**Background**

A purchasing association of municipal transport and power utilities runs some forty repair workshops. Fitters there push parts from store to bench by hand. The association will tender for a low driverless carrier with a flat fixed top, onto which each workshop bolts its own racks with M8 screws. Call-off is 300 a year. The workshops' own fitters do the repairs.

**Goals**

- Carry 200 kg, its centre within 200 mm of the top's middle lengthwise, 120 mm sideways and 250 mm above it. The top must bear 1.5 times that weight.
- Travel at 1 m/s and stop from it within 1 m, also on 3 degree ramps in either direction.
- Keep its drive where the floor dips or rises by 8 mm.
- Stop within 10 mm of a taught place, without tracks or marks on the floor.
- Run 6 hours at 150 W average.

**Constraints**

- At most 1,000 mm long, 700 mm wide and 350 mm high. It turns on the spot within a 1,100 mm circle.
- At most 120 kg empty, for the workshops' lifting tables.
- The long sides take a 200 N push at mid-length without denting.
- Dry halls, 5 to 40 °C, with dust and swarf on the floor.
- Safety to ISO 3691-4.
- The chargers in place give 48 V, 20 A through two sprung brushes, one above the other, 28 mm apart and centred 187 mm above the floor.
- One fitter changes a drive wheel with hand tools, leaving the top on. Wearing parts are catalogue items.
- Price aim: 12,000 euros each, without charger.
- The maker is a sheet-metal and machine-building firm. Tooling for this vehicle may cost 20,000 euros in all, and a cell of two people assembles six a week.

---

## What the numbers ask for

I allow 100 kg for the vehicle, so 300 kg moves. With 2% rolling drag, a 3 degree climb and 0.3 m/s² of acceleration, the push is 59 + 154 + 90 = 303 N. A level stop at 0.8 m/s² needs 240 - 59 = 181 N from the tyres. The same stop down a ramp needs 335 N; at 1 m/s² it would need 395 N, more than the sprung wheels can grip when backing down. I assume a friction of 0.6 for polyurethane on dry concrete.

The turning circle limits the plan more than the length and width do: a square 1,000 x 700 box sweeps 1,221 mm. I take 900 x 600 over the bumpers with large corners, which sweeps 980.

## Where the wheels go

| Layout | At the brief's limits | Result |
|---|---|---|
| Drive wheels at one end, casters at the other, 297 from the middle | sweeps 1,530 mm | too wide |
| Rigid drive wheels in the middle, four corner casters | in an 8 mm dip they hang free | no drive |
| Sprung drive wheels in the middle, four corner casters | sweeps 980 mm; the wheels keep 571 N in the dip | chosen |

Springs press the drive wheels down equally with any load, and the casters carry the payload. Plain springs also suit the price better than a powered suspension.

## Grip from a spring on the arm's nose

Each wheel, with motor and reducer, sits on an arm that swings about a pin 175 behind the axle. A coil spring presses on the nose, 277 from the pin. It gives 3.72 N/mm x 50 mm = 186 N, or 186 x 277/175 = 294 N at the wheel. The module's own weight adds about 66 N, so a wheel presses with 360 N, and 9.3 N more per mm of rise. The pair takes 720 N of the empty vehicle's 981 N. Much more would lift the casters on a bump.

The swing is 3.4 degrees each way, 10 mm at the wheel. A rubber buffer ends the droop and a rubber ring the rise.

Braking changes the grip, because the pin is 62 above the floor. A reverse stop takes 181 x 62/175 = 64 N off the pair and needs a friction of 181/656 = 0.28, or 0.36 in an 8 mm dip.

The wheel stands 52 outside the arm's middle. Its 360 N therefore twists the arm by 18.7 N m, which two catalogue flanged bushes, their middles 19 apart, take at 1.0 kN each: 5.6 MPa on 16 x 11. At the bump stop, with 2.0 kN on the wheel, it is about 33 MPa, of the 140 that such bushes bear in slow movement.

## Motor, reducer and wheel bearing

| | Needed | Given |
|---|---|---|
| Torque per wheel, climbing | 303 x 0.075/2 = 11.4 N m | 0.64 x 20 x 0.9 = 11.5 rated |
| Torque, stopping down a ramp | 335 x 0.075/2 = 12.6 N m | 34 peak |
| Speed | 1 m/s | 3,000/20 rpm on 150 mm: 1.18 m/s |
| Tilt at the reducer, on the bump stop with the load 120 to that side | (1,962 x 345/450 + 981/2) x 0.067 = 134 N m | 140 N m |

The reducer's taper rollers carry the wheel, so the stub axle needs no bearings of its own. The tilt has under a tenth in hand on an estimated weight, so the reducer's maker has to confirm it for bumps, or a larger size is needed.

## Casters that let it turn

For a spot turn the wheel that pushes forward grips with about 178 N, which gives 178 x 0.45 = 80 N m of yaw. I estimate 61 N m to swivel the laden casters with crowned treads and 25 of trail. Flat treads would scrub over their whole width and take more, so the crowned tread is a condition of purchase.

## Carrying the load past the shell

The deck lies on a 5 mm upper frame and six posts of 40 x 20 x 2 tube, which stand on cross rails over a 5 mm base plate. With 2,943 N at the corner of its zone, a stiff deck puts 46% on one post: 1,360 N on 205 mm² at its hole is 6.6 MPa. A 3 mm gap keeps this load off the shell.

The deck is 20 mm aluminium, because a blind M8 hole is 17.2 deep with its drill point and no swarf may fall into the electrics. Pockets underneath save 5 kg. An 8 mm steel plate would weigh 10 kg more and need through holes.

A 15 x 40 x 1.5 tube backs each flank between lugs 340 apart. At 200 N it bends 0.14 mm, at 17,000/750 = 23 MPa.

## Made without press tools

A pressed or injection-moulded body would use up the 20,000 euros and more. The shell is laser-cut sheet, rolled at the corners and welded into a ring. Only the band under the deck needs a forming tool, a cheap vacuum one, and the bumper rails an extrusion die. One arm and one side cover serve both sides.

| Pieces | Material | Process and what it asks |
|---|---|---|
| Base plate, rails, posts, bridges | S235 | laser or saw, bridges bent, weld; threads cut where needed after welding |
| Shell, scanner recess | DC01, 1.5 | laser, bend or roll, weld |
| Deck, disc | 6061-T6 | mill; deck pockets with R12 corners |
| Swing arms | S355, 30 | plasma blank, both bores milled in one set-up |
| Pivot pins | C45 | turn, harden, grind |
| Stub axles; spring seats and caps | C45; 11SMnPb30 | turn |
| Wheel guards, battery tray | galvanised DX51D | laser, bend |
| Panels, electronics tray | 5052-H32 | laser; tray bent |
| Bumper rails | 6063-T6 | extrude, bend |
| Band | ABS | vacuum form, rout |
| Charging contacts | brass | mill |

## Seeing, stopping and docking

A laser scanner in a slot across the front finds the way without floor marks and guards the front. A second laser guards the rear. A safety controller reads both wheels' speeds and selects the fields. At its 1.1 m/s trip speed the vehicle stops in 1.1 x 0.15 + 1.1²/1.6 = 0.92 m, inside a 1.1 m field.

While docking only the bumper protects the front over the charger's width. It switches after 3 mm and leaves 2 before the stop button. The vehicle docks at 20 mm/s and trips at 25, where it needs 25 x 0.03 + 0.39 = 1.1 mm. At 35 mm/s it would need 35 x 0.03 + 0.77 = 1.8 mm.

## Bought parts and wiring

Motors, reducers, wheels, casters, pivot bushes, battery, drives, controllers and sensors are bought. The 48 V, 24 Ah battery stands between the front casters, whose wheels swing past its tray with about 2 mm to spare. Its top fittings reach 273 above the floor, which sets the deck's underside at 280 and its top at 300.

Power runs in a duct on the right, signals in one on the left. The motor plugs sit near the pivot and move less than 5 mm, so plain loops of cable are enough.

## Building and mending it

Frame and shell are welded and coated. Drive modules, panels and shell are built up on the bench, which suits two people. Casters come first, then drive modules, wheels, springs and electrics. The shell is lowered on and plugged in, then the scanner goes in from below. Upper frame, battery and deck close it.

To change a wheel, the fitter removes a side cover, releases the brakes and rolls the vehicle until the wheel's screws face the holes in the side rail. He undoes four screws through these holes and two above the rail. With the vehicle on blocks, the wheel slides out 21, clears its spigot by 2 and drops through the base plate.

## Check against the brief

| Target | Verdict |
|---|---|
| 200 kg, top at 1.5 times | 200 kg: worst caster about 1.6 of 2 kN by estimate, or 1,962 x 315/390 + 261/2 = 1,715 N if another hangs free. 1.5 times: posts 6.6 of 235 MPa, whole top to be tested; with that load at the corner of its zone a caster bears about 2.2 kN, and 2,943 x 315/390 + 261/2 = 2,507 N if another hangs free. That is over the 2 kN for driving, so the casters are specified for 3 kN standing still, and for a swing radius of at most 63, or they would hit the battery tray |
| 1 m/s | met, 1.18 at rated motor speed |
| Stop within 1 m | met on the level, 0.92 m |
| 3 degree ramps, either direction | not shown. Every stop is set to 0.8 m/s²: backing down needs a friction of 335/601 = 0.56 and takes 0.92 m. That is close to the assumed 0.6, which dust and swarf can lower. The tread's grip has to be measured on such floors; if it is too low, this stop must be set gentler and its field longer. At 1 m/s² it would need 395/580 = 0.68. Going down forward with the load at its front limit, slope, stop and drive wheels turn the vehicle about its front casters with 263 x 0.55 + 131 x 0.15 + 839 x 0.272 = 393 N m, against 1,962 x 0.072 + 981 x 0.25 = 387 that hold it. The rear casters can therefore still lift slightly, but each mm that the drive wheels then droop takes 5 N m away, so it does not tip over. Grip and rear casters have to be tested on a ramp |
| 8 mm dips and rises | met on the level, 10 mm of travel. Climbing 3 degrees in a dip, accelerating at 0.3 m/s² would need a friction of 303/464 = 0.65, and a stop backing down 335/(571 - 119) = 0.74. Both are over 0.6, so ramps with such dips are **missed**. A rule in the controller's map, not in the model yet, could make the vehicle start there at 0.1 m/s², which needs 243/485 = 0.50, and never back down; going down forward, a stop needs 335/(571 + 119) = 0.49. The buyer has still to say whether that will do; if not, the drive wheels must press harder |
| 10 mm stopping accuracy | to be tested |
| 6 hours | met when new, 48 x 24 x 0.9/150 = 6.9 h. Six hours need 87% of the usable capacity, so its loss with age and at 5 °C has to be settled with the battery's maker |
| Size and circle | met, 900 x 600 x 300 and 980; the fully laden spot turn, 80 N m against an estimated 61, to be tested |
| 120 kg | met by estimate, 100 |
| M8 racks | met, 18 threads |
| 200 N on the sides | met at the tube, 23 of 235 MPa; side windows and covers to be tested |
| Dust, 5 to 40 °C | guards and sealed reducers; to be tested |
| ISO 3691-4 | to be assessed |
| Charger | contacts met at 28 pitch and 187 height; docking to be tested |
| Wheel change | met while the battery has charge, since the brakes must release to line up the screws. With a flat one it is **missed**, as the deck must come off to charge it: a charging socket within reach has to be added |
| Catalogue wearing parts | **missed in part**: drive wheels and pivot bushes yes, crowned casters with the ratings above still to be confirmed, but charging contacts are made to drawing. Catalogue contacts that fit the chargers' brushes have to be found |
| 12,000 euros | not costed; served by the sheet shell, plain springs and shared pieces |
| Tooling, six a week | not costed; to be tested |

Four weak spots remain. The docking stop has only 0.9 mm in hand, and the tolerances of bumper, panel and stop button have still to be added up against it. Climbing torque has almost no margin while accelerating, beyond the motor's short peak; a steady climb needs 213 x 0.075/2 = 8.0 N m. The casters are unsprung, so on a twisted floor one can hang free and load the others more. The battery comes out only with the deck off, and a fully flat one must be charged at its own plug.

The model below still lacks catalogue charging contacts and a charging socket within reach, and I will not release it until they are in.

design.py (build123d, millimetres) builds the pieces and their assembly, and ends with product, the parts list, where each made piece names the folder of its shop programs. Its other words: bodies: what moves as one, the first standing still; joins: how the copies of a body hold; joints: a tree, each at 0 in the pose drawn; stops: copies that meet at the end of a range; couples: gears, screws, belts and cables; rolls: how it runs on the floor; springs: their two ends; cables: drawn only; order: each copy with the way it comes from, and how far; show: about six seconds of the product at work; along: threaded on before the wire is fixed; carries: the load of its use; yearly: how many are made in a year; spec: the ratings, loads, sizes and flows of such a product; drives: what moves each axis; tools: tool points with their payload; unit: two parts of one bought reducer or screw. Part 1 of 3:

FILE: design.py
"""Backpack-style load-carrying AGV, 200 kg: a welded frame on four corner casters, with two sprung drive wheels between them.

The load's centre lies within 200 of the deck's middle along the body and 120 across it, and at most 250 above the deck.
The charging end is the front and faces -y; left is +x.
"""
from functools import cache
from math import atan, copysign, cos, degrees, radians, sin, tan

from build123d import *


# ---- Body
LENGTH, WIDTH, HEIGHT = 900, 600, 300
BODY_L, BODY_W, BODY_R = 864, 588, 130
CORNER_X, CORNER_Y = BODY_W / 2 - BODY_R, BODY_L / 2 - BODY_R
THIN, SHEET, STRIP, STOUT, PLATE, SLAB = 1.5, 2, 3, 4, 5, 8  # stock thicknesses
INSIDE_X, INSIDE_Y, INSIDE_R = BODY_W / 2 - THIN, BODY_L / 2 - THIN, BODY_R - THIN
PITCH = {3: 0.5, 4: 0.7, 5: 0.8, 6: 1, 8: 1.25}
CORE = {3: 2.5, 4: 3.3, 5: 4.2, 6: 5, 8: 6.8}
CLEAR = {3: 3.4, 4: 4.5, 5: 5.5, 6: 6.6, 8: 9, 10: 11}
LOOSE_M3 = 4  # where welded or bent pieces meet
SUNK_HEAD = 2.24  # ISO 10642: head over thread diameter
SIDES = (1, -1)


def both_ways(*points):
    """Each point with its mirror images in x and y."""
    return list(dict.fromkeys((sx * x, sy * y) for x, y in points for sx in SIDES for sy in SIDES))


def on_circle(d, count, start=0):
    return [polar(d / 2, start + 360 * k / count) for k in range(count)]


def polar(r, angle):
    return r * cos(radians(angle)), r * sin(radians(angle))


def about(centres, points):
    return [(cx + x, cy + y) for cx, cy in centres for x, y in points]


# ---- Deck and disc
DECK_T, DECK_CHAMFER, DECK_BLEND = 20, 16, 10
DECK_Z = HEIGHT - DECK_T
BRIGHT_SCREWS, DARK_SCREWS = both_ways((100, 245), (250, 100)), both_ways((250, 250))
FIXTURE_HOLES = both_ways((75, 330), (225, 330), (0, 295), (250, 295), (260, 150))
FIXTURE_THREAD = 14  # M8, blind
POCKET_DEPTH, POCKET_R = 13, 12  # the deck's underside
POCKETS = [(x, y, w, l) for at, w, l in (((100, 378), 188, 60), ((50, 266), 66, 92), ((174, 250), 116, 124), ((245, 0), 62, 164))
           for x, y in both_ways(at)]
DISC_D, DISC_T, DISC_GAP, LEDGE_D = 400, 12, 0.5, 360
DISC_NOTCH, DISC_NOTCH_AT = 6, (0, -DISC_D / 2)
DISC_SCREWS, DISC_THREAD = on_circle(376, 6, 30), 7.5
CUP_BORE, CUP_DEPTH, CUP_WALL = 57, 20, 3
CUP_D, CUP_PILOT, CUP_FLANGE, CUP_FLANGE_T = CUP_BORE + 2 * CUP_WALL, 2, 92, 4
CUP_SCREWS = on_circle(78, 3, 90)

# ---- Band and shell
SHELL_Z0, SHELL_Z1 = 50, 240
BAND_Z0, BAND_KNEE, BAND_Z1 = SHELL_Z1 + 3, 254, DECK_Z - PLATE  # the gap keeps the deck's load off the shell
BAND_LEAN, BAND_DRAFT, BAND_BLEND, BAND_T = 21, 3, 6, 2.8
BAND_FLANGE = 40
BAND_SCREWS = both_ways((262, 170), (0, 400), (233, 371))
NOTCH_TOP, NOTCH_FOOT, NOTCH_Z = 165, 118, 188
ARCH_Z, ARCH_FRONT, ARCH_REAR = 110, (246, 278), (167, 205)  # the side opening's ends, at its top and at its foot
SLOT_Z0, SLOT_Z1, SLOT_ANGLE, SLOT_BACK = 71, 112, 52, 381
RECESS_HALF = 264
LIP_SCREWS = [(x, 61) for x in (-132, -44, 44, 132)]
CUT_PLAY = 0.4  # a side, round what enters a laser-cut opening
LIGHT_Z, LIGHT_H, LIGHT_FROM, LIGHT_TO = 218, 8, 11, 72  # angles round the corner, from the end face
DIFFUSER_R, DIFFUSER_EAR, LED_T = 121, 4, 2
VENT_Y, VENT_Z, VENT_PITCH, VENT_L, VENT_W, VENT_COUNT = 221, 205, 14, 18, 4, 5
SWITCH_Y, SWITCH_Z, SWITCH_PLATE = 229, 141, (80, 52)
SWITCH_SCREWS, SWITCH_BODY = both_ways((34, 20)), (36, 26, 32)
LUG, LUG_X = (28.5, 20), 271
LUG_AT, FLANK_LUG_AT = both_ways((LUG_X, 290)), both_ways((LUG_X, 170))  # at the shell's foot, and under its flank rails
FLANK_TUBE, FLANK_Y, FLANK_L, FLANK_Z = (15, 40, 1.5, 3), -280, 465, 130  # width, height, wall and corner; front end and underside
FLANK_RIB, FLANK_RIB_Y = (FLANK_TUBE[0], 130), 235
COVER_GAP, WINDOW_LAP = 1.5, 12  # round the side cover; of the plastic window behind each notch
COVER_SCREWS = [(y, z) for y in (-140, 140) for z in (48, 78)]

# ---- End panels: x to the right as one faces them, y up from the floor
PANEL_GAP, PANEL_LAP = 0.5, 10
CHARGE_PANEL, CHARGE_Z, CHARGE_R = (244, 102), 172, 6
CHARGE_SCREWS = about([(0, CHARGE_Z)], both_ways((114, 43)))
FRONT_BUTTONS, FRONT_STOP = [(-87, 201), (-87, 163)], (80, 195)
CONTACT_Z, CONTACT_PITCH, CONTACT_BASE, CONTACT_NOSE, CONTACT_H = 187, 28, (68, 21, 2), (60, 13), 11
CONTACT_EDGE = 1.5
CONTACT_AT = [(0, CONTACT_Z + s * CONTACT_PITCH / 2) for s in SIDES]
CONTACT_SCREWS, CONTACT_THREAD = [(-2, 0), (22, 0)], 8  # M4; they carry no current
INSULATOR, INSULATOR_BOSS, INSULATOR_R = (110, 58, 7), (74, 54), 12
CONTACT_SEAT = SHEET + 0.5
TERMINAL_AT, TERMINAL_D, TERMINAL_THREAD = (-18, 0), 12, 11  # a boss of the contact itself, M5
TERMINAL_L, RING_LUG_T, SPRING_WASHER = CONTACT_SEAT + INSULATOR[2] + 1, 1, (11, 1.2)  # the lug stands clear of the insulator
INSULATOR_STUDS = both_ways((47, 0))
SCREEN_PANEL_W, SCREEN_PANEL_Z0, SCREEN_PANEL_R = 272, 64, 45
SCREEN_SCREWS = [(s * x, z) for s in SIDES for x, z in ((130, 208), (87, 71))]
REAR_BUTTON, WHITE_BUTTON, GREEN_BUTTON, REAR_STOP = (-99, 210), (99, 210), (-101, 113), (103, 150)
BUTTON_HOLE, BUTTON_D, BUTTON_HEAD, BUTTON_DEPTH = 19.2, 19, 22, 36  # 19 mm panel switches, M19 x 1
STOP_HEAD_H, RING_LAMP_BORE = 12.5, 9
DISPLAY_Z, DISPLAY, DISPLAY_CUTOUT, DISPLAY_DEPTH = 138, (128, 102, 5), (119, 93), 30  # 4.3 inch touch panel
DISPLAY_FACE_H, DISPLAY_SCREEN, DISPLAY_LAMP_AT, DISPLAY_LAMP_D = 64, (96, 54), (-27, 42), 4
WINDOW_Z, WINDOW, WINDOW_LENS = 208, (84, 24), (-12, 22)
WINDOW_STUDS, REAR_LASER_DEPTH = both_ways((54, 0)), 24

# ---- Bumpers: they switch after 3, which leaves 2 to stop in before the stop heads and 3 before the contacts
BUMPER_Z, BUMPER_H, BUMPER_DEPTH = 39, 21, 19.5
SKIRT_X, SKIRT_Y = WIDTH / 2 - BUMPER_DEPTH, LENGTH / 2 - BUMPER_DEPTH
FRONT_R, REAR_R = 132, 118  # the skirts' corners
SKIRT_Z0, SKIRT_Z1, SKIRT_TAB = 29, 48, (280, 68)
FRONT_END, REAR_END = 274, 225  # where each bumper ends along the side
RAIL_W, RAIL_H, RAIL_BACK, RAIL_WALL, RAIL_BARB = 12, 5, 2, 1.5, 0.6
BUMPER_SCREWS_X, BUMPER_SCREW_Y = (-130, -70, 70, 130), 285
FRONT_LEAD_X, REAR_LEAD_X, LEAD_HOLE, LEAD_D = -100, 0, 6, 3.5

# ---- Frame
BASE_Z = 30
FLOOR_Z = BASE_Z + PLATE
BASE_X, BASE_Y = SKIRT_X - STRIP, SKIRT_Y - STRIP
SIDE_RAIL_H = 60
TUBE_W, TUBE_H, TUBE_WALL, TUBE_R, VENT_HOLE = 40, 20, 2, 3, 5
POST_Y, POST_X = 215, 215
POSTS = both_ways((POST_X, POST_Y), (0, POST_Y))
POST_Z0, POST_Z1, POST_CAP = FLOOR_Z + TUBE_W, DECK_Z - PLATE - SLAB, (48, 28)
# A flank bracket reaches from a corner post's outer corner, its origin, to a lug of the shell.
FLANK_CORNER, FLANK_BRACKET_TOP = (POST_X + TUBE_W / 2, POST_Y - TUBE_H / 2), FLANK_Z - STRIP
FLANK_BRACKET = [(-20, 0), (0, 0), (0, 17), (10, 17), (44, -25), (44, -45), (20, -45), (-20, -10)]
FLANK_THREAD = tuple(lug - corner for lug, corner in zip(FLANK_LUG_AT[0], FLANK_CORNER))
RIVET_NUT_D, RIVET_NUT_L, RIVET_NUT_HEAD = 6, 10.5, 0.8
UPPER_INSET, UPPER_WINDOW, UPPER_WINDOW_Y = 23, (420, 128), 316  # the battery lifts out through the front window
UPPER_SIDE_WINDOW, UPPER_SIDE_WINDOW_X = (26, 150), 231

# ---- Drive module: origin on the axle at the reducer's face, z outward, x toward the pivot
TRACK, WHEEL_D, WHEEL_W, WHEEL_RIM, WHEEL_WEB = 450, 150, 40, 126, 10
WHEEL_BORE, WHEEL_SCREWS = 50, on_circle(70, 6)  # catalogue wheel face
AXLE_Z, MODULE_X, ARM_T = WHEEL_D / 2, 158, 30
ARM_X = MODULE_X + ARM_T / 2
WHEEL_MID = TRACK / 2 - MODULE_X
PIVOT_Y, PIVOT_Z = 175, 62
PIVOT_AT = (PIVOT_Y, PIVOT_Z - AXLE_Z)
REDUCER_FLANGE, REDUCER_SPIGOT, REDUCER_SCREWS = (88, 12), (64, 7), on_circle(79, 8, 22.5)  # size 64 flange reducer
OUTPUT_Z, OUTPUT_D, OUTPUT_PILOT, OUTPUT_THREAD, OUTPUT_DOWEL_D = 20, 40, (20, 3), 8, 5  # ISO 9409-1-31.5-7-M5
OUTPUT_DOWEL, *OUTPUT_SCREWS = on_circle(31.5, 8)
AXLE_D, AXLE_FLOOR, AXLE_RECESS_D, AXLE_FLANGE_D, AXLE_FLANGE_T, AXLE_SPIGOT_H = 50, 9, 42, 84, 10, 4
AXLE_FACE = WHEEL_MID - WHEEL_WEB / 2
SPIGOT_D, SPIGOT_H, FACE_SCREWS, SHAFT_D, KEY_W, KEYWAY_TO = 50, 3, on_circle(70, 4, 45), 14, 5, 9.3  # 60 frame motor face
DOWEL_PRESS, BUSH_PRESS, SLIP, RUNNING = 0.03, 0.05, 0.04, 0.05  # on the diameter
RATIO, FRAME_SIZE, MOTOR_Z, MOTOR_FACE, MOTOR_SHAFT_L = 20, 60, -53, 83, 30
MOTOR_X = MODULE_X + MOTOR_Z
MOTOR_FLANGE_T, STATOR_L, BRAKE_L, ENCODER_L = 8, 62, 32, 22
MOTOR_PLUG, MOTOR_PLUG_H, ENCODER_PLUGS = 16, 10, (-9, 9)
PIN_D, BUSH_D, BUSH_L, BUSH_FLANGE_D, BUSH_FLANGE_T = 16, 18, 11, 24, 1  # catalogue flanged bush, 12 long with its flange
BUSH_BORE = PIN_D + 0.04  # closes to the pin's size as the bush is pressed in
FORK_GAP, CHEEK_T, BRACKET_W, BRACKET_H, BRACKET_FOOT = ARM_T + 2 * BUSH_FLANGE_T + 0.4, 12, 40, 50, 8
BRACKET_L, PIN_H = FORK_GAP + 2 * CHEEK_T, PIVOT_Z - FLOOR_Z
CHEEK_X = (FORK_GAP + CHEEK_T) / 2
BRACKET_SCREWS, BRACKET_THREAD, BRACKET_DOWELS, DOWEL_D = both_ways((CHEEK_X, 12)), 13, both_ways((11, 0)), 6
DOWEL_SEAT, DOWEL_L = DOWEL_D - DOWEL_PRESS, 12  # tight in the base plate, a slip fit in the bracket
CLIP_GROOVE, CLIP_T, PIN_END = 12, 1.3, 3  # DIN 6799 12
CLIP_X = BRACKET_L / 2 + 0.1
PIN_L = 2 * (CLIP_X + CLIP_T + PIN_END)
REDUCER_OPENING, DRIVE_OPENING, WHEEL_OPENING = ((70, 140), 76), ((138, 205), 96), ((200, 269), 156)
WHEEL_PULL, WHEEL_KEY_HOLE = 21, 14  # a wheel slides off its axle and drops out below; its screws are reached through the side rail
GUARD_X, GUARD_W, GUARD_SPAN, GUARD_H, GUARD_R, GUARD_FOOT = 238, 66, 176, 131, 70, 106
GUARD_SCREWS = [(x, s * 99) for x in (-7, 24) for s in SIDES]

# ---- Casters: catalogue twin-wheel unit, plate 111 x 80, 87 high
# Its trail and crowned treads let the laden casters swivel before the sprung drive wheels slip.
CASTER_X, CASTER_Y, CASTER_H, CASTER_TRAIL = 195, 297, 87, 25
CASTERS, FRONT_CASTERS = both_ways((CASTER_X, CASTER_Y)), [(s * CASTER_X, -CASTER_Y) for s in SIDES]
CASTER_PLATE, CASTER_HOLES, CASTER_OPENING = (111, 80, 5), both_ways((43.5, 30)), 132
CASTER_WHEEL_D, CASTER_WHEEL_W, CASTER_CORE_D, CASTER_LEG, CASTER_AXLE = 65, 24, 49, 12, 12
CASTER_CROWN, CASTER_SHOULDER = 30, 3  # radii across the tread
BRIDGE_W, BRIDGE_TOP = 120, CASTER_H + PLATE
BRIDGE_SPAN = 2 * (CASTER_Y - POST_Y - TUBE_H / 2 - PLATE)  # its inner leg lies against the cross rail
WEB_L, WEB_ARCH = 134, (70, 20)
BRIDGE_STANDOFFS, STANDOFF_H = both_ways((50, 48)), 18

# ---- Swing arm's outline, along y and above the floor
HUB_HALF, HUB_FLAT, ARM_BLEND = 45, 19, 10
NOSE_Y, NOSE_Z, NOSE_TOP = -122, 63, 83
TAIL_Y, TAIL_HALF = PIVOT_Y + 18, 16
ARM_OUTLINE = [(NOSE_Y, NOSE_Z), (-51, NOSE_Z), (-HUB_FLAT, AXLE_Z - HUB_HALF), (HUB_FLAT, AXLE_Z - HUB_HALF), (46, PIVOT_Z - TAIL_HALF),
               (TAIL_Y, PIVOT_Z - TAIL_HALF), (TAIL_Y, PIVOT_Z + TAIL_HALF), (72, PIVOT_Z + TAIL_HALF),
               (HUB_FLAT, AXLE_Z + HUB_HALF), (-HUB_FLAT, AXLE_Z + HUB_HALF), (-57, NOSE_TOP), (NOSE_Y, NOSE_TOP)]

# ---- Suspension: a coil spring on the arm's nose, round a rod that stands in the base plate
# Each wheel presses on the floor with 360 N, whatever the load and wherever it lies, and 9 N more for each mm that it rises.
BUFFER_Y, BUFFER_D, BUFFER_H, BUFFER_STUD = -70, 20, 13, 10  # under the nose; it ends the droop on the base plate
SWING = degrees(atan((NOSE_Z - BUFFER_H - FLOOR_Z) / (PIVOT_Y - BUFFER_Y + BUFFER_D / 2)))  # 3.4 degrees: a bump or dip of 10
SPRING_Y, SPRING_WIRE, SPRING_D, SPRING_COILS, SPRING_FREE, SPRING_FITTED = -102, 3.5, 38, 10, 125, 75  # 3.7 N/mm, 186 N as fitted
SEAT_D, SEAT_T, SEAT_SPIGOT, SEAT_PILOT, SEAT_BORE = 42, 4, (30, 8), (22, 10), 18  # the bore leaves the rod room to swing in
SPRING_Z = NOSE_TOP + SEAT_T
CAP_Z, CAP_SPIGOT_D, CAP_BORE = SPRING_Z + SPRING_FITTED, 28, 10.5
BUMP_D, BUMP_H = 24, 25  # a rubber ring under the cap, inside the spring; it ends the rise on the seat
BUMP_GAP = (PIVOT_Y - SPRING_Y + BUMP_D / 2) * tan(radians(SWING))
CAP_SPIGOT_H = SPRING_FITTED - SEAT_SPIGOT[1] - BUMP_GAP - BUMP_H
ROD_M, ROD_L, ROD_NUT, ROD_THIN_NUT = 10, 200, (16, 8.4), (16, 5)  # long enough to start a nut over the free spring
ROD_Z = BASE_Z - ROD_THIN_NUT[1]

# ---- Battery and electrics
BATTERY, BATTERY_Y, BATTERY_HANDLE = (226, 120, 222), -315, (70, 10, 14)
PAD, PAD_FITTED = (100, 12, 3), 2  # foam, squeezed by a third, takes up the case's tolerance
BATTERY_Z = FLOOR_Z + SHEET
BATTERY_POLES, BATTERY_BMS, BATTERY_POLE_H = {"plus": (-85, -35), "minus": (-85, 35)}, (85, 35), 14
BATTERY_TRAY_W, BATTERY_TRAY_H, BATTERY_TRAY_SCREWS = 260, 16, both_ways((122, 45))  # the front casters swing past its ends
STRAP_W, STRAP_SCREWS = 40, both_ways((123.5, 0))
# The scanner goes in, and is levelled, from below, with the shell on.
SCANNER_Y, SCANNER, SCANNER_HEAD_D, SCANNER_HEAD_H, SCANNER_SCREWS = -403.5, (50, 46, 39), 42, 40, both_ways((31, 0))
SCANNER_PLATE, SCANNER_PLATE_Z, SCANNER_OPENING = (144, 46), BASE_Z - 1 - STOUT, (82, 48)
SCANNER_LEVELS, SCANNER_HOLDS = [(-64, 12), (-64, -12), (64, 0)], both_ways((53, 0))
SCANNER_PORTS = {"data": 10, "power": -10}
SHELF_Z = BRIDGE_TOP + STANDOFF_H
SHELF_TOP = SHELF_Z + STOUT
DRIVES_Y, HEAT_PLATE, HEAT_PLATE_SCREWS = -130, (210, 130), both_ways((95, 55))
SERVO_X, SERVO_SCREWS, DIODE_AT = 45, both_ways((25, 56)), (-128, -150)
BAY_Y, TRAY, TRAY_LIP, TRAY_POST_H = 300, (510, 140), 22, 30
TRAY_POSTS = [(s * (CASTER_X + x), CASTER_Y + y) for s in SIDES for x, y in BRIDGE_STANDOFFS if x > 0]  # on the rear caster bridges
TRAY_SCREWS, TRAY_Z = about([(0, -BAY_Y)], TRAY_POSTS), BRIDGE_TOP + TRAY_POST_H
TRAY_TOP = TRAY_Z + STOUT
GEAR_PLATE, LONG_X, SHORT_X, LONG_SCREWS, SHORT_SCREWS = 116, 173, 217, both_ways((0, 46)), both_ways((0, 32))
DIN_X, DIN_L, DIN_H, DIN_SCREWS = -160, 180, 7.5, both_ways((60, 0))  # EN 60715, 35 x 7.5
CONTROLLER_X, CONTROLLER_SCREWS = 160, both_ways((55, 56))
IMU_SCREWS = both_ways((26, 0))
BOARD, BOARD_R, BOARD_T, BOARD_SCREWS, BOARD_POST_H = (136, 104), 3, 1.6, both_ways((63, 47)), 8
BOARD_Z = TRAY_TOP + BOARD_POST_H
BOARD_PLUGS = {"supply": (-58, 20), "safety": (-58, -15), "fields": (-49, -3), "controller": (58, 0), "left light": (58, 20),
               "right brake": (-46, -44), "drives": (-34, -44), "front stops": (-7.5, -44), "front": (25.5, -44), "left brake": (44, -44),
               "speaker": (-53, 44), "right light": (-43, 44), "white": (-32, 44), "stop": (-19, 44), "bumper": (-5, 44),
               "laser": (15.5, 44), "green": (34.5, 44), "button": (47.5, 44)}
DUCT_Z, DUCT, DUCT_WALL = 200, (25, 450, 40), 1.5
ANTENNA, ANTENNA_Z, ANTENNA_PLUG = (100, 16, 2), 228, 6
SOCKET_H, CLIP_H, CLIP_Y = 6, 25, (50, 140)
DRIVE_LEAD_Z = FLOOR_Z + CLIP_H

# Cased units: width, depth and height, and their sockets on top
SERVO = (80, 100, 32), {"encoder": (-30, 25), "bus": (-15, 25), "supply": (0, 25), "enable": (15, 25), "motor": (30, 25),
                        "logic": (-15, 5), "link": (0, -25)}
CONTROLLER = (150, 100, 45), {"drives": (-50, -42), "gyro": (-25, -42), "radio": (0, -42), "scanner": (25, -42), "battery": (50, -42),
                              "board": (-55, 42), "display": (-25, 42)}
JUNCTION = (32, 80, 22), {"lower button": (-8, -32), "stop": (-8, -16), "upper button": (-8, 0), "relay": (-8, 16), "stop trunk": (-8, 32),
                          "left light": (8, -32), "right light": (8, -16), "scanner": (8, 0), "bumper": (8, 16), "trunk": (8, 32)}
RADIO = (44, 52, 28), {"data": (0, 18), "left": (10, -16), "right": (-10, -16)}
MAIN_FUSE = (32, 80, 30), {"in": (0, -30), "out": (-7, 30)}
CHARGE_RELAY = (44, 52, 42), {"contact": (-10, -16), "diode": (-10, 10), "control": (10, -16)}
DIODE = (30, 44, 22), {"in": (-8, -10), "out": (8, -10)}
IMU = (40, 40, 16), {"data": (0, 10)}
CONTACTOR = (45, 80, 70), {"in": (-11, -28), "tap": (11, -28), "out": (-11, 28), "coil": (11, 14)}
FUSE_BLOCK = (36, 70, 52), {"left": (-11, -24), "right": (0, -24), "converter": (11, -24), "minus": (0, 4), "drives": (-9, 25), "controls": (9, 25),
                            "charge": (-11, -12)}
CONVERTER = (32, 125, 100), {"in": (0, -50), "out": (0, 50)}
SAFETY_RELAY = (45, 99, 86), {"enable": (0, -38), "loops": (0, -15), "fields": (0, -3), "coil": (0, 14), "left speed": (14, -38),
                              "right speed": (-14, -38)}
END_STOP = (8, 45, 32), {}
DIN_ROW = (END_STOP, CONTACTOR, FUSE_BLOCK, CONVERTER, SAFETY_RELAY, END_STOP)
DIN_AT = [DIN_X - sum(u[0][0] for u in DIN_ROW) / 2 + sum(u[0][0] for u in DIN_ROW[:k]) + unit[0][0] / 2 for k, unit in enumerate(DIN_ROW)]

UP = (Align.CENTER, Align.CENTER, Align.MIN)
CUT = Mode.SUBTRACT


# ---------------------------------------------------------------- features

def block(w, l, z0, z1, at=(0, 0), mode=Mode.ADD):
    with Locations((*at, z0)):
        Box(w, l, z1 - z0, align=UP, mode=mode)


def rounds(d, z0, z1, points=((0, 0),), plane=Plane.XY, mode=Mode.ADD):
    with Locations(*[plane.location * Pos(x, y, min(z0, z1)) for x, y in points]):
        Cylinder(d / 2, abs(z1 - z0), align=UP, mode=mode)


def holes(d, points, plane=Plane.XY, span=(-LENGTH, LENGTH)):
    rounds(d, *span, points, plane, CUT)


def chamfer_bore(d, z, size, points=((0, 0),), plane=Plane.XY, into=-1):
    """A 90 degree countersink or lead-in on a bore of diameter d, at the face z."""
    turn = Rot(180 if into < 0 else 0, 0, 0)
    with Locations(*[plane.location * Pos(x, y, z) * turn for x, y in points]):
        Cone(d / 2 + size, d / 2, size, align=UP, mode=CUT)


def sunk_holes(m, z, points):
    holes(CLEAR[m], points)
    chamfer_bore(CLEAR[m], z, (SUNK_HEAD * m - CLEAR[m]) / 2, points)


def drilled_depth(m, thread):
    return thread + 1.6 * PITCH[m]


def tapped(m, thread, z, points, into=1):
    """Blind threads from the face z, with the tap drill's run-out and point."""
    deep = drilled_depth(m, thread)
    holes(m, points, span=(z, z + into * thread))
    holes(CORE[m], points, span=(z, z + into * deep))
    with Locations(*[Pos(x, y, z + into * deep) * Rot(0 if into > 0 else 180, 0, 0) for x, y in points]):
        Cone(CORE[m] / 2, 0, CORE[m] / 2 * tan(radians(20)), align=UP, mode=CUT)


def half_section(profile):
    """The half section of a round piece, from diameters and heights."""
    with BuildSketch(Plane.XZ) as section:
        Polygon(*[(d / 2, z) for d, z in profile], align=None)
    return section.sketch


def turned(profile):
    with BuildPart() as part:
        revolve(half_section(profile), Axis.Z)
    return part.part


def rounded(w, l, r, at=(0, 0), plane=Plane.XY):
    with BuildSketch(plane) as outline:
        with Locations(at):
            RectangleRounded(w, l, r)
    return outline.sketch


def obround(w, l, at=(0, 0), plane=Plane.XY):
    with BuildSketch(plane) as outline:
        with Locations(at):
            SlotOverall(w, l)
    return outline.sketch


def outline(points, plane=Plane.XY):
    with BuildSketch(plane) as shape:
        Polygon(*points, align=None)
    return shape.sketch


def end_band(half_w, half_l, r, t, start, z):
    """In plan: a strip of thickness t that runs from y = start round both corners of the +y end."""
    with BuildSketch(Plane.XY.offset(z)) as plan:
        RectangleRounded(2 * half_w, 2 * half_l, r)
        RectangleRounded(2 * (half_w - t), 2 * (half_l - t), r - t, mode=CUT)
        with Locations((0, start)):
            Rectangle(LENGTH, LENGTH, align=(Align.CENTER, Align.MIN), mode=Mode.INTERSECT)
    return plan.sketch


def sector(r0, r1, a0, a1, centre=(0, 0), z=0):
    with BuildSketch(Plane.XY.offset(z)) as plan:
        with BuildLine():
            inner, outer = CenterArc(centre, r0, a0, a1 - a0), CenterArc(centre, r1, a0, a1 - a0)
            Line(inner @ 0, outer @ 0)
            Line(inner @ 1, outer @ 1)
        make_face()
    return plan.sketch


def channel(span, height, t, plane, down=False):
    """The section of a bent channel, span wide outside, with its back on y = 0 and inside radii of t."""
    with BuildSketch(plane) as section:
        with Locations((0, -height if down else height)):
            RectangleRounded(span, 2 * height, 2 * t)
            RectangleRounded(span - 2 * t, 2 * (height - t), t, mode=CUT)
        Rectangle(2 * span, 2 * height, mode=Mode.INTERSECT)
    return section.sketch


def hat(span, height, top_r, foot, t, plane):
    """The section of a bent hat: span and height inside, top corners of top_r, feet out to foot."""
    half = span / 2
    with BuildSketch(plane) as section:
        with BuildLine():
            Polyline((half + 2 * t, 0), (foot, 0), (foot, t), (half + 2 * t, t))
            RadiusArc((half + 2 * t, t), (half + t, 2 * t), t)
            Line((half + t, 2 * t), (half + t, height - top_r))
            RadiusArc((half + t, height - top_r), (half - top_r, height + t), -top_r - t)
            Polyline((half - top_r, height + t), (0, height + t), (0, height), (half - top_r, height))
            RadiusArc((half - top_r, height), (half, height - top_r), top_r)
            Line((half, height - top_r), (half, 2 * t))
            RadiusArc((half, 2 * t), (half + 2 * t, 0), -2 * t)
        make_face()
        mirror(about=Plane.YZ)
    return section.sketch


def flat_plate(w, l, r, t, *hole_sets):
    """A cut plate with sets of (diameter, points)."""
    with BuildPart() as plate:
        extrude(rounded(w, l, r), t)
        for d, points in hole_sets:
            holes(d, points)
    return plate.part


END_FACE = Plane((0, 0, 0), x_dir=(-1, 0, 0), z_dir=(0, 1, 0))  # the +y end, as one faces it


# ---------------------------------------------------------------- frame

BRACKET_AT = [(s * ARM_X, PIVOT_Y) for s in SIDES]
SPRING_AT = [(s * ARM_X, SPRING_Y) for s in SIDES]
GUARD_SCREWS_AT = [(s * (GUARD_X + x), y) for s in SIDES for x, y in GUARD_SCREWS]
BASE_THREADS = {4: GUARD_SCREWS_AT + about([(0, SCANNER_Y)], SCANNER_HOLDS) + IMU_SCREWS + about([DIODE_AT], SHORT_SCREWS),
                5: LUG_AT + about([(0, BATTERY_Y)], BATTERY_TRAY_SCREWS + STRAP_SCREWS) + about([(0, DRIVES_Y)], HEAT_PLATE_SCREWS)}


def make_base_plate():
    with BuildPart() as plate:
        with BuildSketch() as openings:
            for (x0, x1), length in (REDUCER_OPENING, DRIVE_OPENING, WHEEL_OPENING):
                with Locations(*both_ways(((x0 + x1) / 2, 0))):
                    Rectangle(x1 - x0, length)
            with Locations((0, SCANNER_Y + SCANNER_OPENING[1] / 2)):
                Rectangle(SCANNER_OPENING[0], 2 * SCANNER_OPENING[1], align=(Align.CENTER, Align.MAX))
            fillet(openings.vertices(), STRIP)
        block(2 * BASE_X, 2 * BASE_Y, 0, PLATE)
        for end, r in ((0, FRONT_R), (-1, REAR_R)):
            fillet(plate.edges().filter_by(Axis.Z).group_by(Axis.Y)[end], r - STRIP)
        extrude(openings.sketch, PLATE, mode=CUT)
        holes(CASTER_OPENING, CASTERS)
        holes(CLEAR[6], about(BRACKET_AT, BRACKET_SCREWS))
        holes(DOWEL_SEAT, about(BRACKET_AT, BRACKET_DOWELS))
        holes(CLEAR[ROD_M], SPRING_AT)
        for m, points in BASE_THREADS.items():
            holes(m, points)
    return plate.part


def make_side_rail():
    with BuildPart() as rail:
        block(2 * REAR_END, SIDE_RAIL_H, 0, PLATE, (0, BASE_Z + SIDE_RAIL_H / 2))
        fillet(rail.edges().filter_by(Axis.Z).group_by(Axis.Y)[-1], PLATE)
        holes(4, COVER_SCREWS)
        holes(WHEEL_KEY_HOLE, [(y, AXLE_Z + z) for y, z in WHEEL_SCREWS if AXLE_Z + z < BASE_Z + SIDE_RAIL_H])
    return rail.part


def tube(length, w=TUBE_W, h=TUBE_H, wall=TUBE_WALL, r=TUBE_R):
    with BuildPart() as cut:
        with BuildSketch():
            RectangleRounded(w, h, r)
            RectangleRounded(w - 2 * wall, h - 2 * wall, r - wall, mode=CUT)
        extrude(amount=length)
    return cut.part


def make_cross_rail():
    with BuildPart() as rail:
        add(tube(2 * BASE_X))
        holes(VENT_HOLE, [(0, BASE_X)], Plane.XZ, (0, TUBE_H))
    return rail.part


def make_post():
    with BuildPart() as post:
        add(tube(POST_Z1 - POST_Z0))
        holes(RIVET_NUT_D, [(0, DUCT_Z - POST_Z0)], Plane.YZ, (0, TUBE_W))  # vents the tube; in the corner posts it takes a duct's nut
    return post.part


def make_post_cap():
    return flat_plate(*POST_CAP, 4, SLAB, (6, [(0, 0)]))


def make_caster_bridge():
    with BuildPart() as bridge:
        extrude(channel(BRIDGE_SPAN + 2 * PLATE, BRIDGE_TOP - FLOOR_Z, PLATE, Plane.YZ, down=True), BRIDGE_W / 2, both=True)
        holes(CLEAR[8], CASTER_HOLES)
        holes(5, BRIDGE_STANDOFFS)
    return bridge.part


def make_caster_web():
    """Carries the caster's overhang back into the cross rail; its arch lets the wheels swing by."""
    with BuildPart() as web:
        block(WEB_L, BRIDGE_TOP - FLOOR_Z, -PLATE / 2, PLATE / 2, (WEB_L / 2 - BRIDGE_SPAN / 2 - PLATE, (BRIDGE_TOP - FLOOR_Z) / 2))
        fillet(web.edges().filter_by(Axis.Z).group_by(Axis.Y)[-1], 2 * PLATE)
        extrude(rounded(WEB_ARCH[0], 2 * WEB_ARCH[1], 2 * PLATE), PLATE, both=True, mode=CUT)
    return web.part


def make_flank_bracket():
    """Ties the shell's flank to a corner post."""
    with BuildPart() as bracket:
        with BuildSketch():
            Polygon(*FLANK_BRACKET[::-1], align=None)
        extrude(amount=PLATE / 2, both=True)
        fillet(bracket.edges().filter_by(Axis.Z).group_by(Axis.X)[-1], STRIP)
        holes(5, [FLANK_THREAD])
    return bracket.part


def bumper_holes(lead_x, screw_d):
    holes(screw_d, [(x, BUMPER_Z) for x in BUMPER_SCREWS_X], END_FACE)
    holes(screw_d, [(BUMPER_SCREW_Y, BUMPER_Z)], Plane.YZ)
    holes(LEAD_HOLE, [(-lead_x, BUMPER_Z)], END_FACE)


def make_front_skirt():
    with BuildPart() as skirt:
        extrude(end_band(SKIRT_X, SKIRT_Y, FRONT_R, STRIP, FRONT_END, SKIRT_Z0), SKIRT_Z1 - SKIRT_Z0)
        block(SKIRT_TAB[0], STRIP, SKIRT_Z1, SKIRT_TAB[1], (0, SKIRT_Y - STRIP / 2))
        holes(3, LIP_SCREWS, END_FACE)
        bumper_holes(FRONT_LEAD_X, 3)
    return skirt.part


def make_rear_skirt():
    with BuildPart() as skirt:
        extrude(end_band(SKIRT_X, SKIRT_Y, REAR_R, STRIP, REAR_END, SKIRT_Z0), SKIRT_Z1 - SKIRT_Z0)
        bumper_holes(REAR_LEAD_X, 3)
    return skirt.part


def make_upper_frame():
    with BuildPart() as frame:
        extrude(rounded(BODY_W - 2 * UPPER_INSET, BODY_L - 2 * UPPER_INSET, BODY_R - UPPER_INSET), PLATE)
        holes(DISC_D, [(0, 0)])
        for s in SIDES:
            extrude(rounded(*UPPER_WINDOW, 40, (0, s * UPPER_WINDOW_Y)), PLATE, mode=CUT)
            extrude(rounded(*UPPER_SIDE_WINDOW, 10, (s * UPPER_SIDE_WINDOW_X, 0)), PLATE, mode=CUT)
        sunk_holes(6, PLATE, POSTS)
        holes(5, BRIGHT_SCREWS + DARK_SCREWS)
        holes(4, BAND_SCREWS)
    return frame.part


# ---------------------------------------------------------------- deck, band and shell

def make_deck():
    with BuildPart() as deck:
        extrude(rounded(BODY_W, BODY_L, BODY_R), DECK_T)
        chamfer(deck.edges().group_by(Axis.Z)[-1], DECK_CHAMFER)
        fillet(deck.edges().group_by(Axis.Z)[-1], DECK_BLEND)
        holes(DISC_D + 2 * DISC_GAP, [(0, 0)], span=(DECK_T - DISC_T, DECK_T))
        holes(LEDGE_D, [(0, 0)])
        for x, y, w, l in POCKETS:
            extrude(rounded(w, l, POCKET_R, (x, y)), POCKET_DEPTH, mode=CUT)
        sunk_holes(5, DECK_T, BRIGHT_SCREWS + DARK_SCREWS)
        tapped(8, FIXTURE_THREAD, DECK_T, FIXTURE_HOLES, into=-1)
        holes(CLEAR[4], DISC_SCREWS)
    return deck.part


def make_disc():
    with BuildPart() as disc:
        rounds(DISC_D, 0, DISC_T)
        holes(DISC_NOTCH, [DISC_NOTCH_AT])
        holes(CUP_BORE, [(0, 0)])
        holes(CUP_D, [(0, 0)], span=(0, CUP_PILOT))
        chamfer_bore(CUP_D, 0, 0.5, into=1)
        tapped(4, DISC_THREAD, 0, DISC_SCREWS + CUP_SCREWS)
    return disc.part


def make_centre_cup():
    floor, pilot = DISC_T - CUP_DEPTH, CUP_D - 0.3
    with BuildPart() as cup:
        revolve(half_section([(0, floor - CUP_WALL), (CUP_D, floor - CUP_WALL), (CUP_D, -CUP_FLANGE_T), (CUP_FLANGE, -CUP_FLANGE_T),
                              (CUP_FLANGE, 0), (pilot, 0), (pilot, CUP_PILOT - 0.6), (pilot - 1, CUP_PILOT - 0.1),
                              (CUP_BORE, CUP_PILOT - 0.1), (CUP_BORE, floor), (0, floor)]), Axis.Z)
        holes(CLEAR[4], CUP_SCREWS)
    return cup.part


def band_body(inset=0, z0=BAND_Z0):
    """The band's outside, or with an inset the tool that it is formed over."""
    lean = BAND_LEAN - (BAND_KNEE - BAND_Z0) * tan(radians(BAND_DRAFT))
    grow = (BAND_Z0 - z0) * tan(radians(BAND_DRAFT)) - inset
    shoulder = inset * tan(radians(22.5))
    with BuildPart() as body:
        with BuildSketch(Plane.XZ) as section:
            Polygon((0, z0), (BODY_R + grow, z0), (BODY_R - BAND_LEAN + lean - inset, BAND_KNEE - shoulder),
                    (BODY_R - BAND_LEAN - shoulder, BAND_Z1 - inset), (0, BAND_Z1 - inset), align=None)
            fillet([v for v in section.vertices() if v.X > 0 and v.Y > z0], BAND_BLEND - inset)
        quarter = revolve(section.sketch, Axis.Z, 90, mode=Mode.PRIVATE)
        end = extrude(Rot(0, 0, 90) * section.sketch, CORNER_X, dir=(-1, 0, 0), mode=Mode.PRIVATE)
        side = extrude(section.sketch, CORNER_Y, dir=(0, -1, 0), mode=Mode.PRIVATE)
        with Locations((CORNER_X, CORNER_Y)):
            add([quarter, end, side])
        block(CORNER_X, CORNER_Y, z0, BAND_Z1 - inset, (CORNER_X / 2, CORNER_Y / 2))
        mirror(about=Plane.YZ)
        mirror(about=Plane.XZ)
    return body.part


def make_band():
    with BuildPart() as band:
        add(band_body())
        add(band_body(BAND_T, BAND_Z0 - 1), mode=CUT)
        extrude(rounded(BODY_W - 2 * BAND_FLANGE, BODY_L - 2 * BAND_FLANGE, BODY_R - BAND_FLANGE), HEIGHT, mode=CUT)
        holes(CLEAR[5], BAND_SCREWS)
    return band.part


def corner_slots(a0, a1, z0, z1):
    """Cuts both corners of the +y end between two angles, which count from the end face."""
    extrude(sector(BODY_R - 10, BODY_R + 10, 90 - a1, 90 - a0, (CORNER_X, CORNER_Y), z0), z1 - z0, dir=(0, 0, 1), mode=CUT)
    extrude(sector(BODY_R - 10, BODY_R + 10, 90 + a0, 90 + a1, (-CORNER_X, CORNER_Y), z0), z1 - z0, dir=(0, 0, 1), mode=CUT)


def shell_half(arch):
    """One end of the shell, drawn at +y, with its halves of the side openings and two light slots."""
    with BuildPart() as half:
        extrude(end_band(BODY_W / 2, BODY_L / 2, BODY_R, THIN, 0, SHELL_Z0), SHELL_Z1 - SHELL_Z0)
        notch = [(0, NOTCH_Z), (NOTCH_FOOT, NOTCH_Z), (NOTCH_TOP, SHELL_Z1), (0, SHELL_Z1)]
        opening = [(0, SHELL_Z0), (arch[1], SHELL_Z0), (arch[0], ARCH_Z), (0, ARCH_Z)]
        for points in (notch, opening):
            extrude(outline(points, Plane.YZ), WIDTH, both=True, mode=CUT)
        corner_slots(LIGHT_FROM, LIGHT_TO, LIGHT_Z - LIGHT_H / 2 - CUT_PLAY, LIGHT_Z + LIGHT_H / 2 + CUT_PLAY)
    return half.part


def make_front_shell():
    w, h = CHARGE_PANEL
    with BuildPart() as shell:
        add(shell_half(ARCH_FRONT))
        block(2 * CORNER_X, 20, SHELL_Z0, SLOT_Z1, (0, BODY_L / 2), CUT)
        corner_slots(0, SLOT_ANGLE, SHELL_Z0, SLOT_Z1)
        extrude(rounded(w + 2 * PANEL_GAP, h + 2 * PANEL_GAP, CHARGE_R + PANEL_GAP, (0, CHARGE_Z), END_FACE), LENGTH, mode=CUT)
    return shell.part


def make_front_lip():
    """The strip under the scanner's slot; its ends are welded into the shell and ground flush."""
    with BuildPart() as lip:
        block(2 * CORNER_X, THIN, SHELL_Z0, SLOT_Z0, (0, INSIDE_Y + THIN / 2))
        extrude(sector(INSIDE_R, BODY_R, 90 - SLOT_ANGLE, 90, (CORNER_X, CORNER_Y), SHELL_Z0), SLOT_Z0 - SHELL_Z0, dir=(0, 0, 1))
        mirror(about=Plane.YZ)
        holes(LOOSE_M3, LIP_SCREWS, END_FACE)
    return lip.part


def screen_outline(grow, top, plane=Plane.XY):
    with BuildSketch(plane) as shape:
        with Locations((0, SCREEN_PANEL_Z0 - grow)):
            Rectangle(SCREEN_PANEL_W + 2 * grow, top - SCREEN_PANEL_Z0 + grow, align=(Align.CENTER, Align.MIN))
        fillet(shape.vertices().group_by(Axis.Y)[0], SCREEN_PANEL_R + grow)
    return shape.sketch


def make_rear_shell():
    right = Plane.YZ.offset(-BODY_W / 2)
    with BuildPart() as shell:
        add(shell_half(ARCH_REAR))
        extrude(screen_outline(PANEL_GAP, HEIGHT, END_FACE), LENGTH, mode=CUT)
        with BuildSketch(right):
            with Locations((VENT_Y, VENT_Z)), GridLocations(VENT_PITCH, 0, VENT_COUNT, 1):
                SlotOverall(VENT_L, VENT_W, rotation=45)
            with Locations((SWITCH_Y, SWITCH_Z)):
                RectangleRounded(SWITCH_BODY[0] + 14, SWITCH_BODY[1] + 4, 3)
        extrude(amount=THIN, mode=CUT)
        holes(CLEAR[3], about([(SWITCH_Y, SWITCH_Z)], SWITCH_SCREWS), right, (0, THIN))
    return shell.part


def recess_plan(back, z):
    with BuildSketch(Plane.XY.offset(z)) as plan:
        RectangleRounded(2 * INSIDE_X, 2 * INSIDE_Y, INSIDE_R)
        with Locations((0, back)):
            Rectangle(2 * RECESS_HALF, LENGTH, align=(Align.CENTER, Align.MIN), mode=Mode.INTERSECT)
    return plan.sketch


def make_recess_floor():
    with BuildPart() as floor:
        extrude(recess_plan(SLOT_BACK - 2 * THIN, 0), THIN)
        holes(SCANNER_HEAD_D + 4, [(0, -SCANNER_Y)])
    return floor.part


def make_recess_hood():
    height, back = SLOT_Z1 - SLOT_Z0 + THIN, SLOT_BACK - THIN
    with BuildPart() as hood:
        block(2 * RECESS_HALF, BODY_R, 0, height, (0, back + BODY_R / 2))
        fillet(hood.edges().filter_by(Axis.X).group_by(Axis.Y)[0].sort_by(Axis.Z)[-1], 2 * THIN)
        with BuildSketch(Plane.YZ) as room:
            with Locations((SLOT_BACK, height - THIN)):
                RectangleRounded(BODY_R, BODY_R, THIN, align=(Align.MIN, Align.MAX))
        extrude(room.sketch, WIDTH, both=True, mode=CUT)
        extrude(recess_plan(back, 0), height, mode=Mode.INTERSECT)
    return hood.part


def make_charge_frame():
    w, h = CHARGE_PANEL
    with BuildPart() as frame:  # behind the panel
        extrude(rounded(w + 2 * PANEL_LAP, h + PANEL_LAP, CHARGE_R, (0, CHARGE_Z)), STOUT)
        extrude(rounded(w - 3 * PANEL_LAP, h - PANEL_LAP, CHARGE_R, (0, CHARGE_Z)), STOUT, mode=CUT)
        holes(4, CHARGE_SCREWS)
    return frame.part


def make_screen_frame():
    with BuildPart() as frame:  # behind the panel
        extrude(screen_outline(PANEL_LAP, SHELL_Z1 - 2), STOUT)
        extrude(screen_outline(-14, SHELL_Z1 - 12), STOUT, mode=CUT)
        holes(4, SCREEN_SCREWS)
    return frame.part


def make_shell_lug():
    with BuildPart() as lug:
        block(*LUG, 0, STRIP, (INSIDE_X - LUG_X - LUG[0] / 2, 0))
        fillet(lug.edges().filter_by(Axis.Z).group_by(Axis.X)[0], 6)
        holes(CLEAR[6], [(0, 0)])
    return lug.part


def make_flank_rail():
    """Backs the narrow strip of shell between side opening and notch, and the seam of the two halves."""
    return tube(FLANK_L, *FLANK_TUBE)


def make_flank_rib():
    """Carries the flank rail on, over the main switch, into the rear corner."""
    with BuildPart() as rib:
        block(*FLANK_RIB, 0, STRIP)
        fillet(rib.edges().filter_by(Axis.Z), SHEET)
    return rib.part


def make_side_cover():
    """Lies within the shell's side opening, so that it comes straight off for a wheel change."""
    top, foot = (y - COVER_GAP for y in ARCH_REAR)
    with BuildPart() as cover:
        with BuildSketch() as shape:
            Polygon((-REAR_END, BASE_Z), (foot, BASE_Z), (foot, SHELL_Z0), (top, ARCH_Z - COVER_GAP), (-REAR_END, ARCH_Z - COVER_GAP), align=None)
            fillet(shape.vertices(), 4)
        extrude(amount=THIN)
        holes(CLEAR[4], COVER_SCREWS)
    return cover.part


def make_side_window():
    """Closes the notch, and lets the antenna behind it see out."""
    low = NOTCH_Z - WINDOW_LAP
    with BuildPart() as window:
        extrude(rounded(2 * (NOTCH_TOP + WINDOW_LAP), SHELL_Z1 - low, 3, (0, (SHELL_Z1 + low) / 2)), SHEET)
    return window.part


def make_diffuser():
    half = (LIGHT_TO - LIGHT_FROM) / 2
    with BuildPart() as diffuser:
        extrude(sector(DIFFUSER_R, BODY_R + 0.5, -half, half), LIGHT_H, dir=(0, 0, 1))
        block(WIDTH, 2 * (INSIDE_R * sin(radians(half)) - CUT_PLAY), 0, LIGHT_H, mode=Mode.INTERSECT)
        extrude(sector(DIFFUSER_R, INSIDE_R - 0.1, -half - DIFFUSER_EAR, half + DIFFUSER_EAR), LIGHT_H, dir=(0, 0, 1))
    return diffuser.part

def make_led_strip():
    half = (LIGHT_TO - LIGHT_FROM) / 2
    with BuildPart() as strip:
        extrude(sector(DIFFUSER_R - LED_T, DIFFUSER_R, -half, half), LIGHT_H, dir=(0, 0, 1))
        block(6, 12, 0, LIGHT_H, (DIFFUSER_R - LED_T - 2.5, 0))  # plug
    return strip.part


def make_charge_panel():
    with BuildPart() as panel:
        extrude(rounded(*CHARGE_PANEL, CHARGE_R, (0, CHARGE_Z)), SHEET)
        extrude(rounded(*[v + 2 * CUT_PLAY for v in INSULATOR_BOSS], INSULATOR_R, (0, CONTACT_Z)), SHEET, mode=CUT)
        holes(BUTTON_HOLE, [*FRONT_BUTTONS, FRONT_STOP])
        holes(CLEAR[4], CHARGE_SCREWS)
        holes(4, about([(0, CONTACT_Z)], INSULATOR_STUDS))
    return panel.part


def make_screen_panel():
    with BuildPart() as panel:
        extrude(screen_outline(0, SHELL_Z1), SHEET)
        block(*DISPLAY_CUTOUT, 0, SHEET, (0, DISPLAY_Z), CUT)
        extrude(obround(*[v + 2 * CUT_PLAY for v in WINDOW], (0, WINDOW_Z)), SHEET, mode=CUT)
        holes(BUTTON_HOLE, [REAR_BUTTON, WHITE_BUTTON, GREEN_BUTTON, REAR_STOP])
        holes(CLEAR[4], SCREEN_SCREWS)
        holes(4, about([(0, WINDOW_Z)], WINDOW_STUDS))
    return panel.part


def make_switch_plate():
    with BuildPart() as plate:
        add(flat_plate(*SWITCH_PLATE, 3, SHEET, (CLEAR[3], SWITCH_SCREWS)))
        block(SWITCH_BODY[0] + 0.2, SWITCH_BODY[1] + 0.2, 0, SHEET, mode=CUT)
    return plate.part


def make_charging_contact():
    with BuildPart() as contact:
        extrude(obround(*CONTACT_BASE[:2]), CONTACT_BASE[2])
        extrude(obround(*CONTACT_NOSE), CONTACT_H)
        chamfer(contact.edges().group_by(Axis.Z)[-1], CONTACT_EDGE)
        rounds(TERMINAL_D, -TERMINAL_L, 0, [TERMINAL_AT])
        tapped(5, TERMINAL_THREAD, -TERMINAL_L, [TERMINAL_AT])
        tapped(4, CONTACT_THREAD, 0, CONTACT_SCREWS)
    return contact.part


ON_INSULATOR = [(x, z - CONTACT_Z) for x, z in CONTACT_AT]
INSULATOR_HOLES = {TERMINAL_D + 0.5: about(ON_INSULATOR, [TERMINAL_AT]), CLEAR[4]: about(ON_INSULATOR, CONTACT_SCREWS) + INSULATOR_STUDS}


def make_insulator():
    w, h, t = INSULATOR
    with BuildPart() as insulator:
        block(w, h, -t, 0)
        extrude(rounded(*INSULATOR_BOSS, INSULATOR_R), CONTACT_SEAT)
        for d, points in INSULATOR_HOLES.items():
            holes(d, points)
    return insulator.part


RAIL_SECTION = [(n, s * z) for s in SIDES for n, z in
                [(0, RAIL_W / 2), (3, RAIL_W / 2), (3, RAIL_W / 2 + RAIL_BARB), (3.6, RAIL_W / 2 + RAIL_BARB), (RAIL_H, RAIL_W / 2),
                 (RAIL_H, RAIL_W / 2 - RAIL_WALL), (RAIL_BACK, RAIL_W / 2 - RAIL_WALL)][::s]]


def along_skirt(section, start, r):
    with BuildPart() as swept:
        with BuildLine() as path:
            FilletPolyline((SKIRT_X, start), (SKIRT_X, SKIRT_Y), (-SKIRT_X, SKIRT_Y), (-SKIRT_X, start), radius=r)
        sweep(Pos(SKIRT_X, start, BUMPER_Z) * section, Pos(0, 0, BUMPER_Z) * path.line)
    return swept.part


def bumper_rail(start, r, lead_x):
    with BuildPart() as rail:
        add(along_skirt(outline(RAIL_SECTION, Plane.XZ), start, r))
        bumper_holes(lead_x, LOOSE_M3)
    return rail.part


def make_front_bumper_rail():
    return bumper_rail(FRONT_END, FRONT_R, FRONT_LEAD_X)


def make_rear_bumper_rail():
    return bumper_rail(REAR_END, REAR_R, REAR_LEAD_X)


def make_grommet():
    lip, rim = RAIL_BACK + 1, LEAD_HOLE + 1.6
    return turned([(LEAD_D, -STRIP - 1.5), (rim, -STRIP - 1.5), (rim, -STRIP), (LEAD_HOLE, -STRIP), (LEAD_HOLE, RAIL_BACK),
                   (LEAD_HOLE + 1, RAIL_BACK), (LEAD_HOLE - 1, lip), (LEAD_D, lip)])


def sensing_edge(start, r):
    with BuildSketch(Plane.XZ) as section:
        with Locations((0.2, 0)):
            Rectangle(BUMPER_DEPTH - 0.2, BUMPER_H, align=(Align.MIN, Align.CENTER))
        fillet(section.vertices().group_by(Axis.X)[-1], 8)
        Polygon(*[p for p in RAIL_SECTION if abs(p[1]) >= RAIL_W / 2], align=None, mode=CUT)
    return along_skirt(section.sketch, start, r)


def make_front_bumper():
    return sensing_edge(FRONT_END, FRONT_R)


def make_rear_bumper():
    return sensing_edge(REAR_END, REAR_R)


# ---------------------------------------------------------------- drive module

def arm_outline():
    with BuildSketch() as shape:
        Polygon(*[(y, z - AXLE_Z) for y, z in ARM_OUTLINE], align=None)
        fillet([v for v in shape.vertices() if NOSE_Y < v.X < TAIL_Y], ARM_BLEND)
        fillet(shape.vertices().group_by(Axis.X)[0], 3)
        fillet(shape.vertices().group_by(Axis.X)[-1], ARM_BLEND)
    return shape.sketch


ON_NOSE = Plane((0, NOSE_TOP - AXLE_Z, ARM_T / 2), x_dir=(1, 0, 0), z_dir=(0, 1, 0))


def make_swing_arm():
    """Both faces are alike, so that one piece serves both sides."""
    with BuildPart() as arm:
        extrude(arm_outline(), ARM_T, dir=(0, 0, 1))
        for d, at in ((REDUCER_SPIGOT[0], (0, 0)), (BUSH_D, PIVOT_AT)):
            holes(d, [at])
            chamfer_bore(d, 0, 0.5, [at], into=1)
            chamfer_bore(d, ARM_T, 0.5, [at])
        holes(CLEAR[5], REDUCER_SCREWS)
        holes(SEAT_PILOT[0], [(SPRING_Y, 0)], ON_NOSE)
        chamfer_bore(SEAT_PILOT[0], 0, 0.5, [(SPRING_Y, 0)], ON_NOSE)
        holes(6, [(BUFFER_Y, 0)], ON_NOSE)
    return arm.part


def make_spring_seat():
    (spigot, high), pilot, deep = SEAT_SPIGOT, SEAT_PILOT[0] + BUSH_PRESS, SEAT_PILOT[1]
    top = SEAT_T + high
    return turned([(SEAT_BORE, -deep), (pilot - 1, -deep), (pilot, 0.5 - deep), (pilot, 0), (SEAT_D, 0), (SEAT_D, SEAT_T),
                   (spigot, SEAT_T), (spigot, top - 0.5), (spigot - 1, top), (SEAT_BORE, top)])


def make_spring_cap():
    return turned([(CAP_BORE, -CAP_SPIGOT_H), (CAP_SPIGOT_D - 2, -CAP_SPIGOT_H), (CAP_SPIGOT_D, 1 - CAP_SPIGOT_H), (CAP_SPIGOT_D, 0),
                   (SEAT_D, 0), (SEAT_D, SEAT_T), (CAP_BORE, SEAT_T)])


def ring(outside, bore, height):
    with BuildPart() as sleeve:
        rounds(outside, 0, height)
        holes(bore, [(0, 0)])
    return sleeve.part


def make_wheel_spring():
    return ring(SPRING_D, SPRING_D - 2 * SPRING_WIRE, SPRING_FITTED)


def make_bump_stop():
    return ring(BUMP_D, CAP_BORE, BUMP_H)


def make_pivot_bracket():
    with BuildPart() as bracket:
        block(BRACKET_L, BRACKET_W, 0, BRACKET_H)
        block(FORK_GAP, BRACKET_W, BRACKET_FOOT, BRACKET_H, mode=CUT)
        holes(PIN_D, [(0, PIN_H)], Plane.YZ)
        chamfer_bore(PIN_D, BRACKET_L / 2, 0.5, [(0, PIN_H)], Plane.YZ)
        tapped(6, BRACKET_THREAD, 0, BRACKET_SCREWS)
        holes(DOWEL_D, BRACKET_DOWELS)
        holes(5, [(CHEEK_X, 0)], span=(PIN_H, BRACKET_H))
    return bracket.part


def make_pivot_pin():
    d, end, groove = PIN_D - RUNNING, PIN_L / 2, CLIP_X + CLIP_T + 0.05
    half = [(d, CLIP_X), (CLIP_GROOVE, CLIP_X), (CLIP_GROOVE, groove), (d, groove), (d, end - 1), (d - 2, end), (0, end)]
    return turned([(v, -z) for v, z in half[::-1]] + half)


def make_pivot_bush():
    d = BUSH_D + BUSH_PRESS
    return turned([(BUSH_BORE, 0.3 - BUSH_FLANGE_T), (BUSH_BORE + 0.6, -BUSH_FLANGE_T), (BUSH_FLANGE_D, -BUSH_FLANGE_T), (BUSH_FLANGE_D, 0),
                   (d, 0), (d, BUSH_L - 0.3), (d - 0.6, BUSH_L), (BUSH_BORE + 0.6, BUSH_L), (BUSH_BORE, BUSH_L - 0.3)])


def make_stub_axle():
    """Screwed to the reducer's output flange, whose own bearings carry the wheel."""
    pilot, tip, spigot = OUTPUT_PILOT[0] - SLIP, OUTPUT_Z - OUTPUT_PILOT[1], WHEEL_BORE - SLIP
    floor, back, end = OUTPUT_Z + AXLE_FLOOR, AXLE_FACE - AXLE_FLANGE_T, AXLE_FACE + AXLE_SPIGOT_H
    with BuildPart() as axle:
        revolve(half_section([(0, tip), (pilot - 1, tip), (pilot, tip + 0.5), (pilot, OUTPUT_Z), (AXLE_D, OUTPUT_Z), (AXLE_D, back),
                              (AXLE_FLANGE_D, back), (AXLE_FLANGE_D, AXLE_FACE), (spigot, AXLE_FACE), (spigot, end - 0.5), (spigot - 1, end),
                              (AXLE_RECESS_D, end), (AXLE_RECESS_D, floor), (0, floor)]), Axis.Z)
        holes(CLEAR[5], OUTPUT_SCREWS)
        holes(OUTPUT_DOWEL_D - DOWEL_PRESS, [OUTPUT_DOWEL])
        holes(6, WHEEL_SCREWS)
    return axle.part


def make_wheel_guard():
    with BuildPart() as guard:
        extrude(hat(GUARD_SPAN, GUARD_H, GUARD_R, GUARD_FOOT, THIN, Plane.YZ), GUARD_W / 2, both=True)
        holes(CLEAR[4], GUARD_SCREWS)
    return guard.part
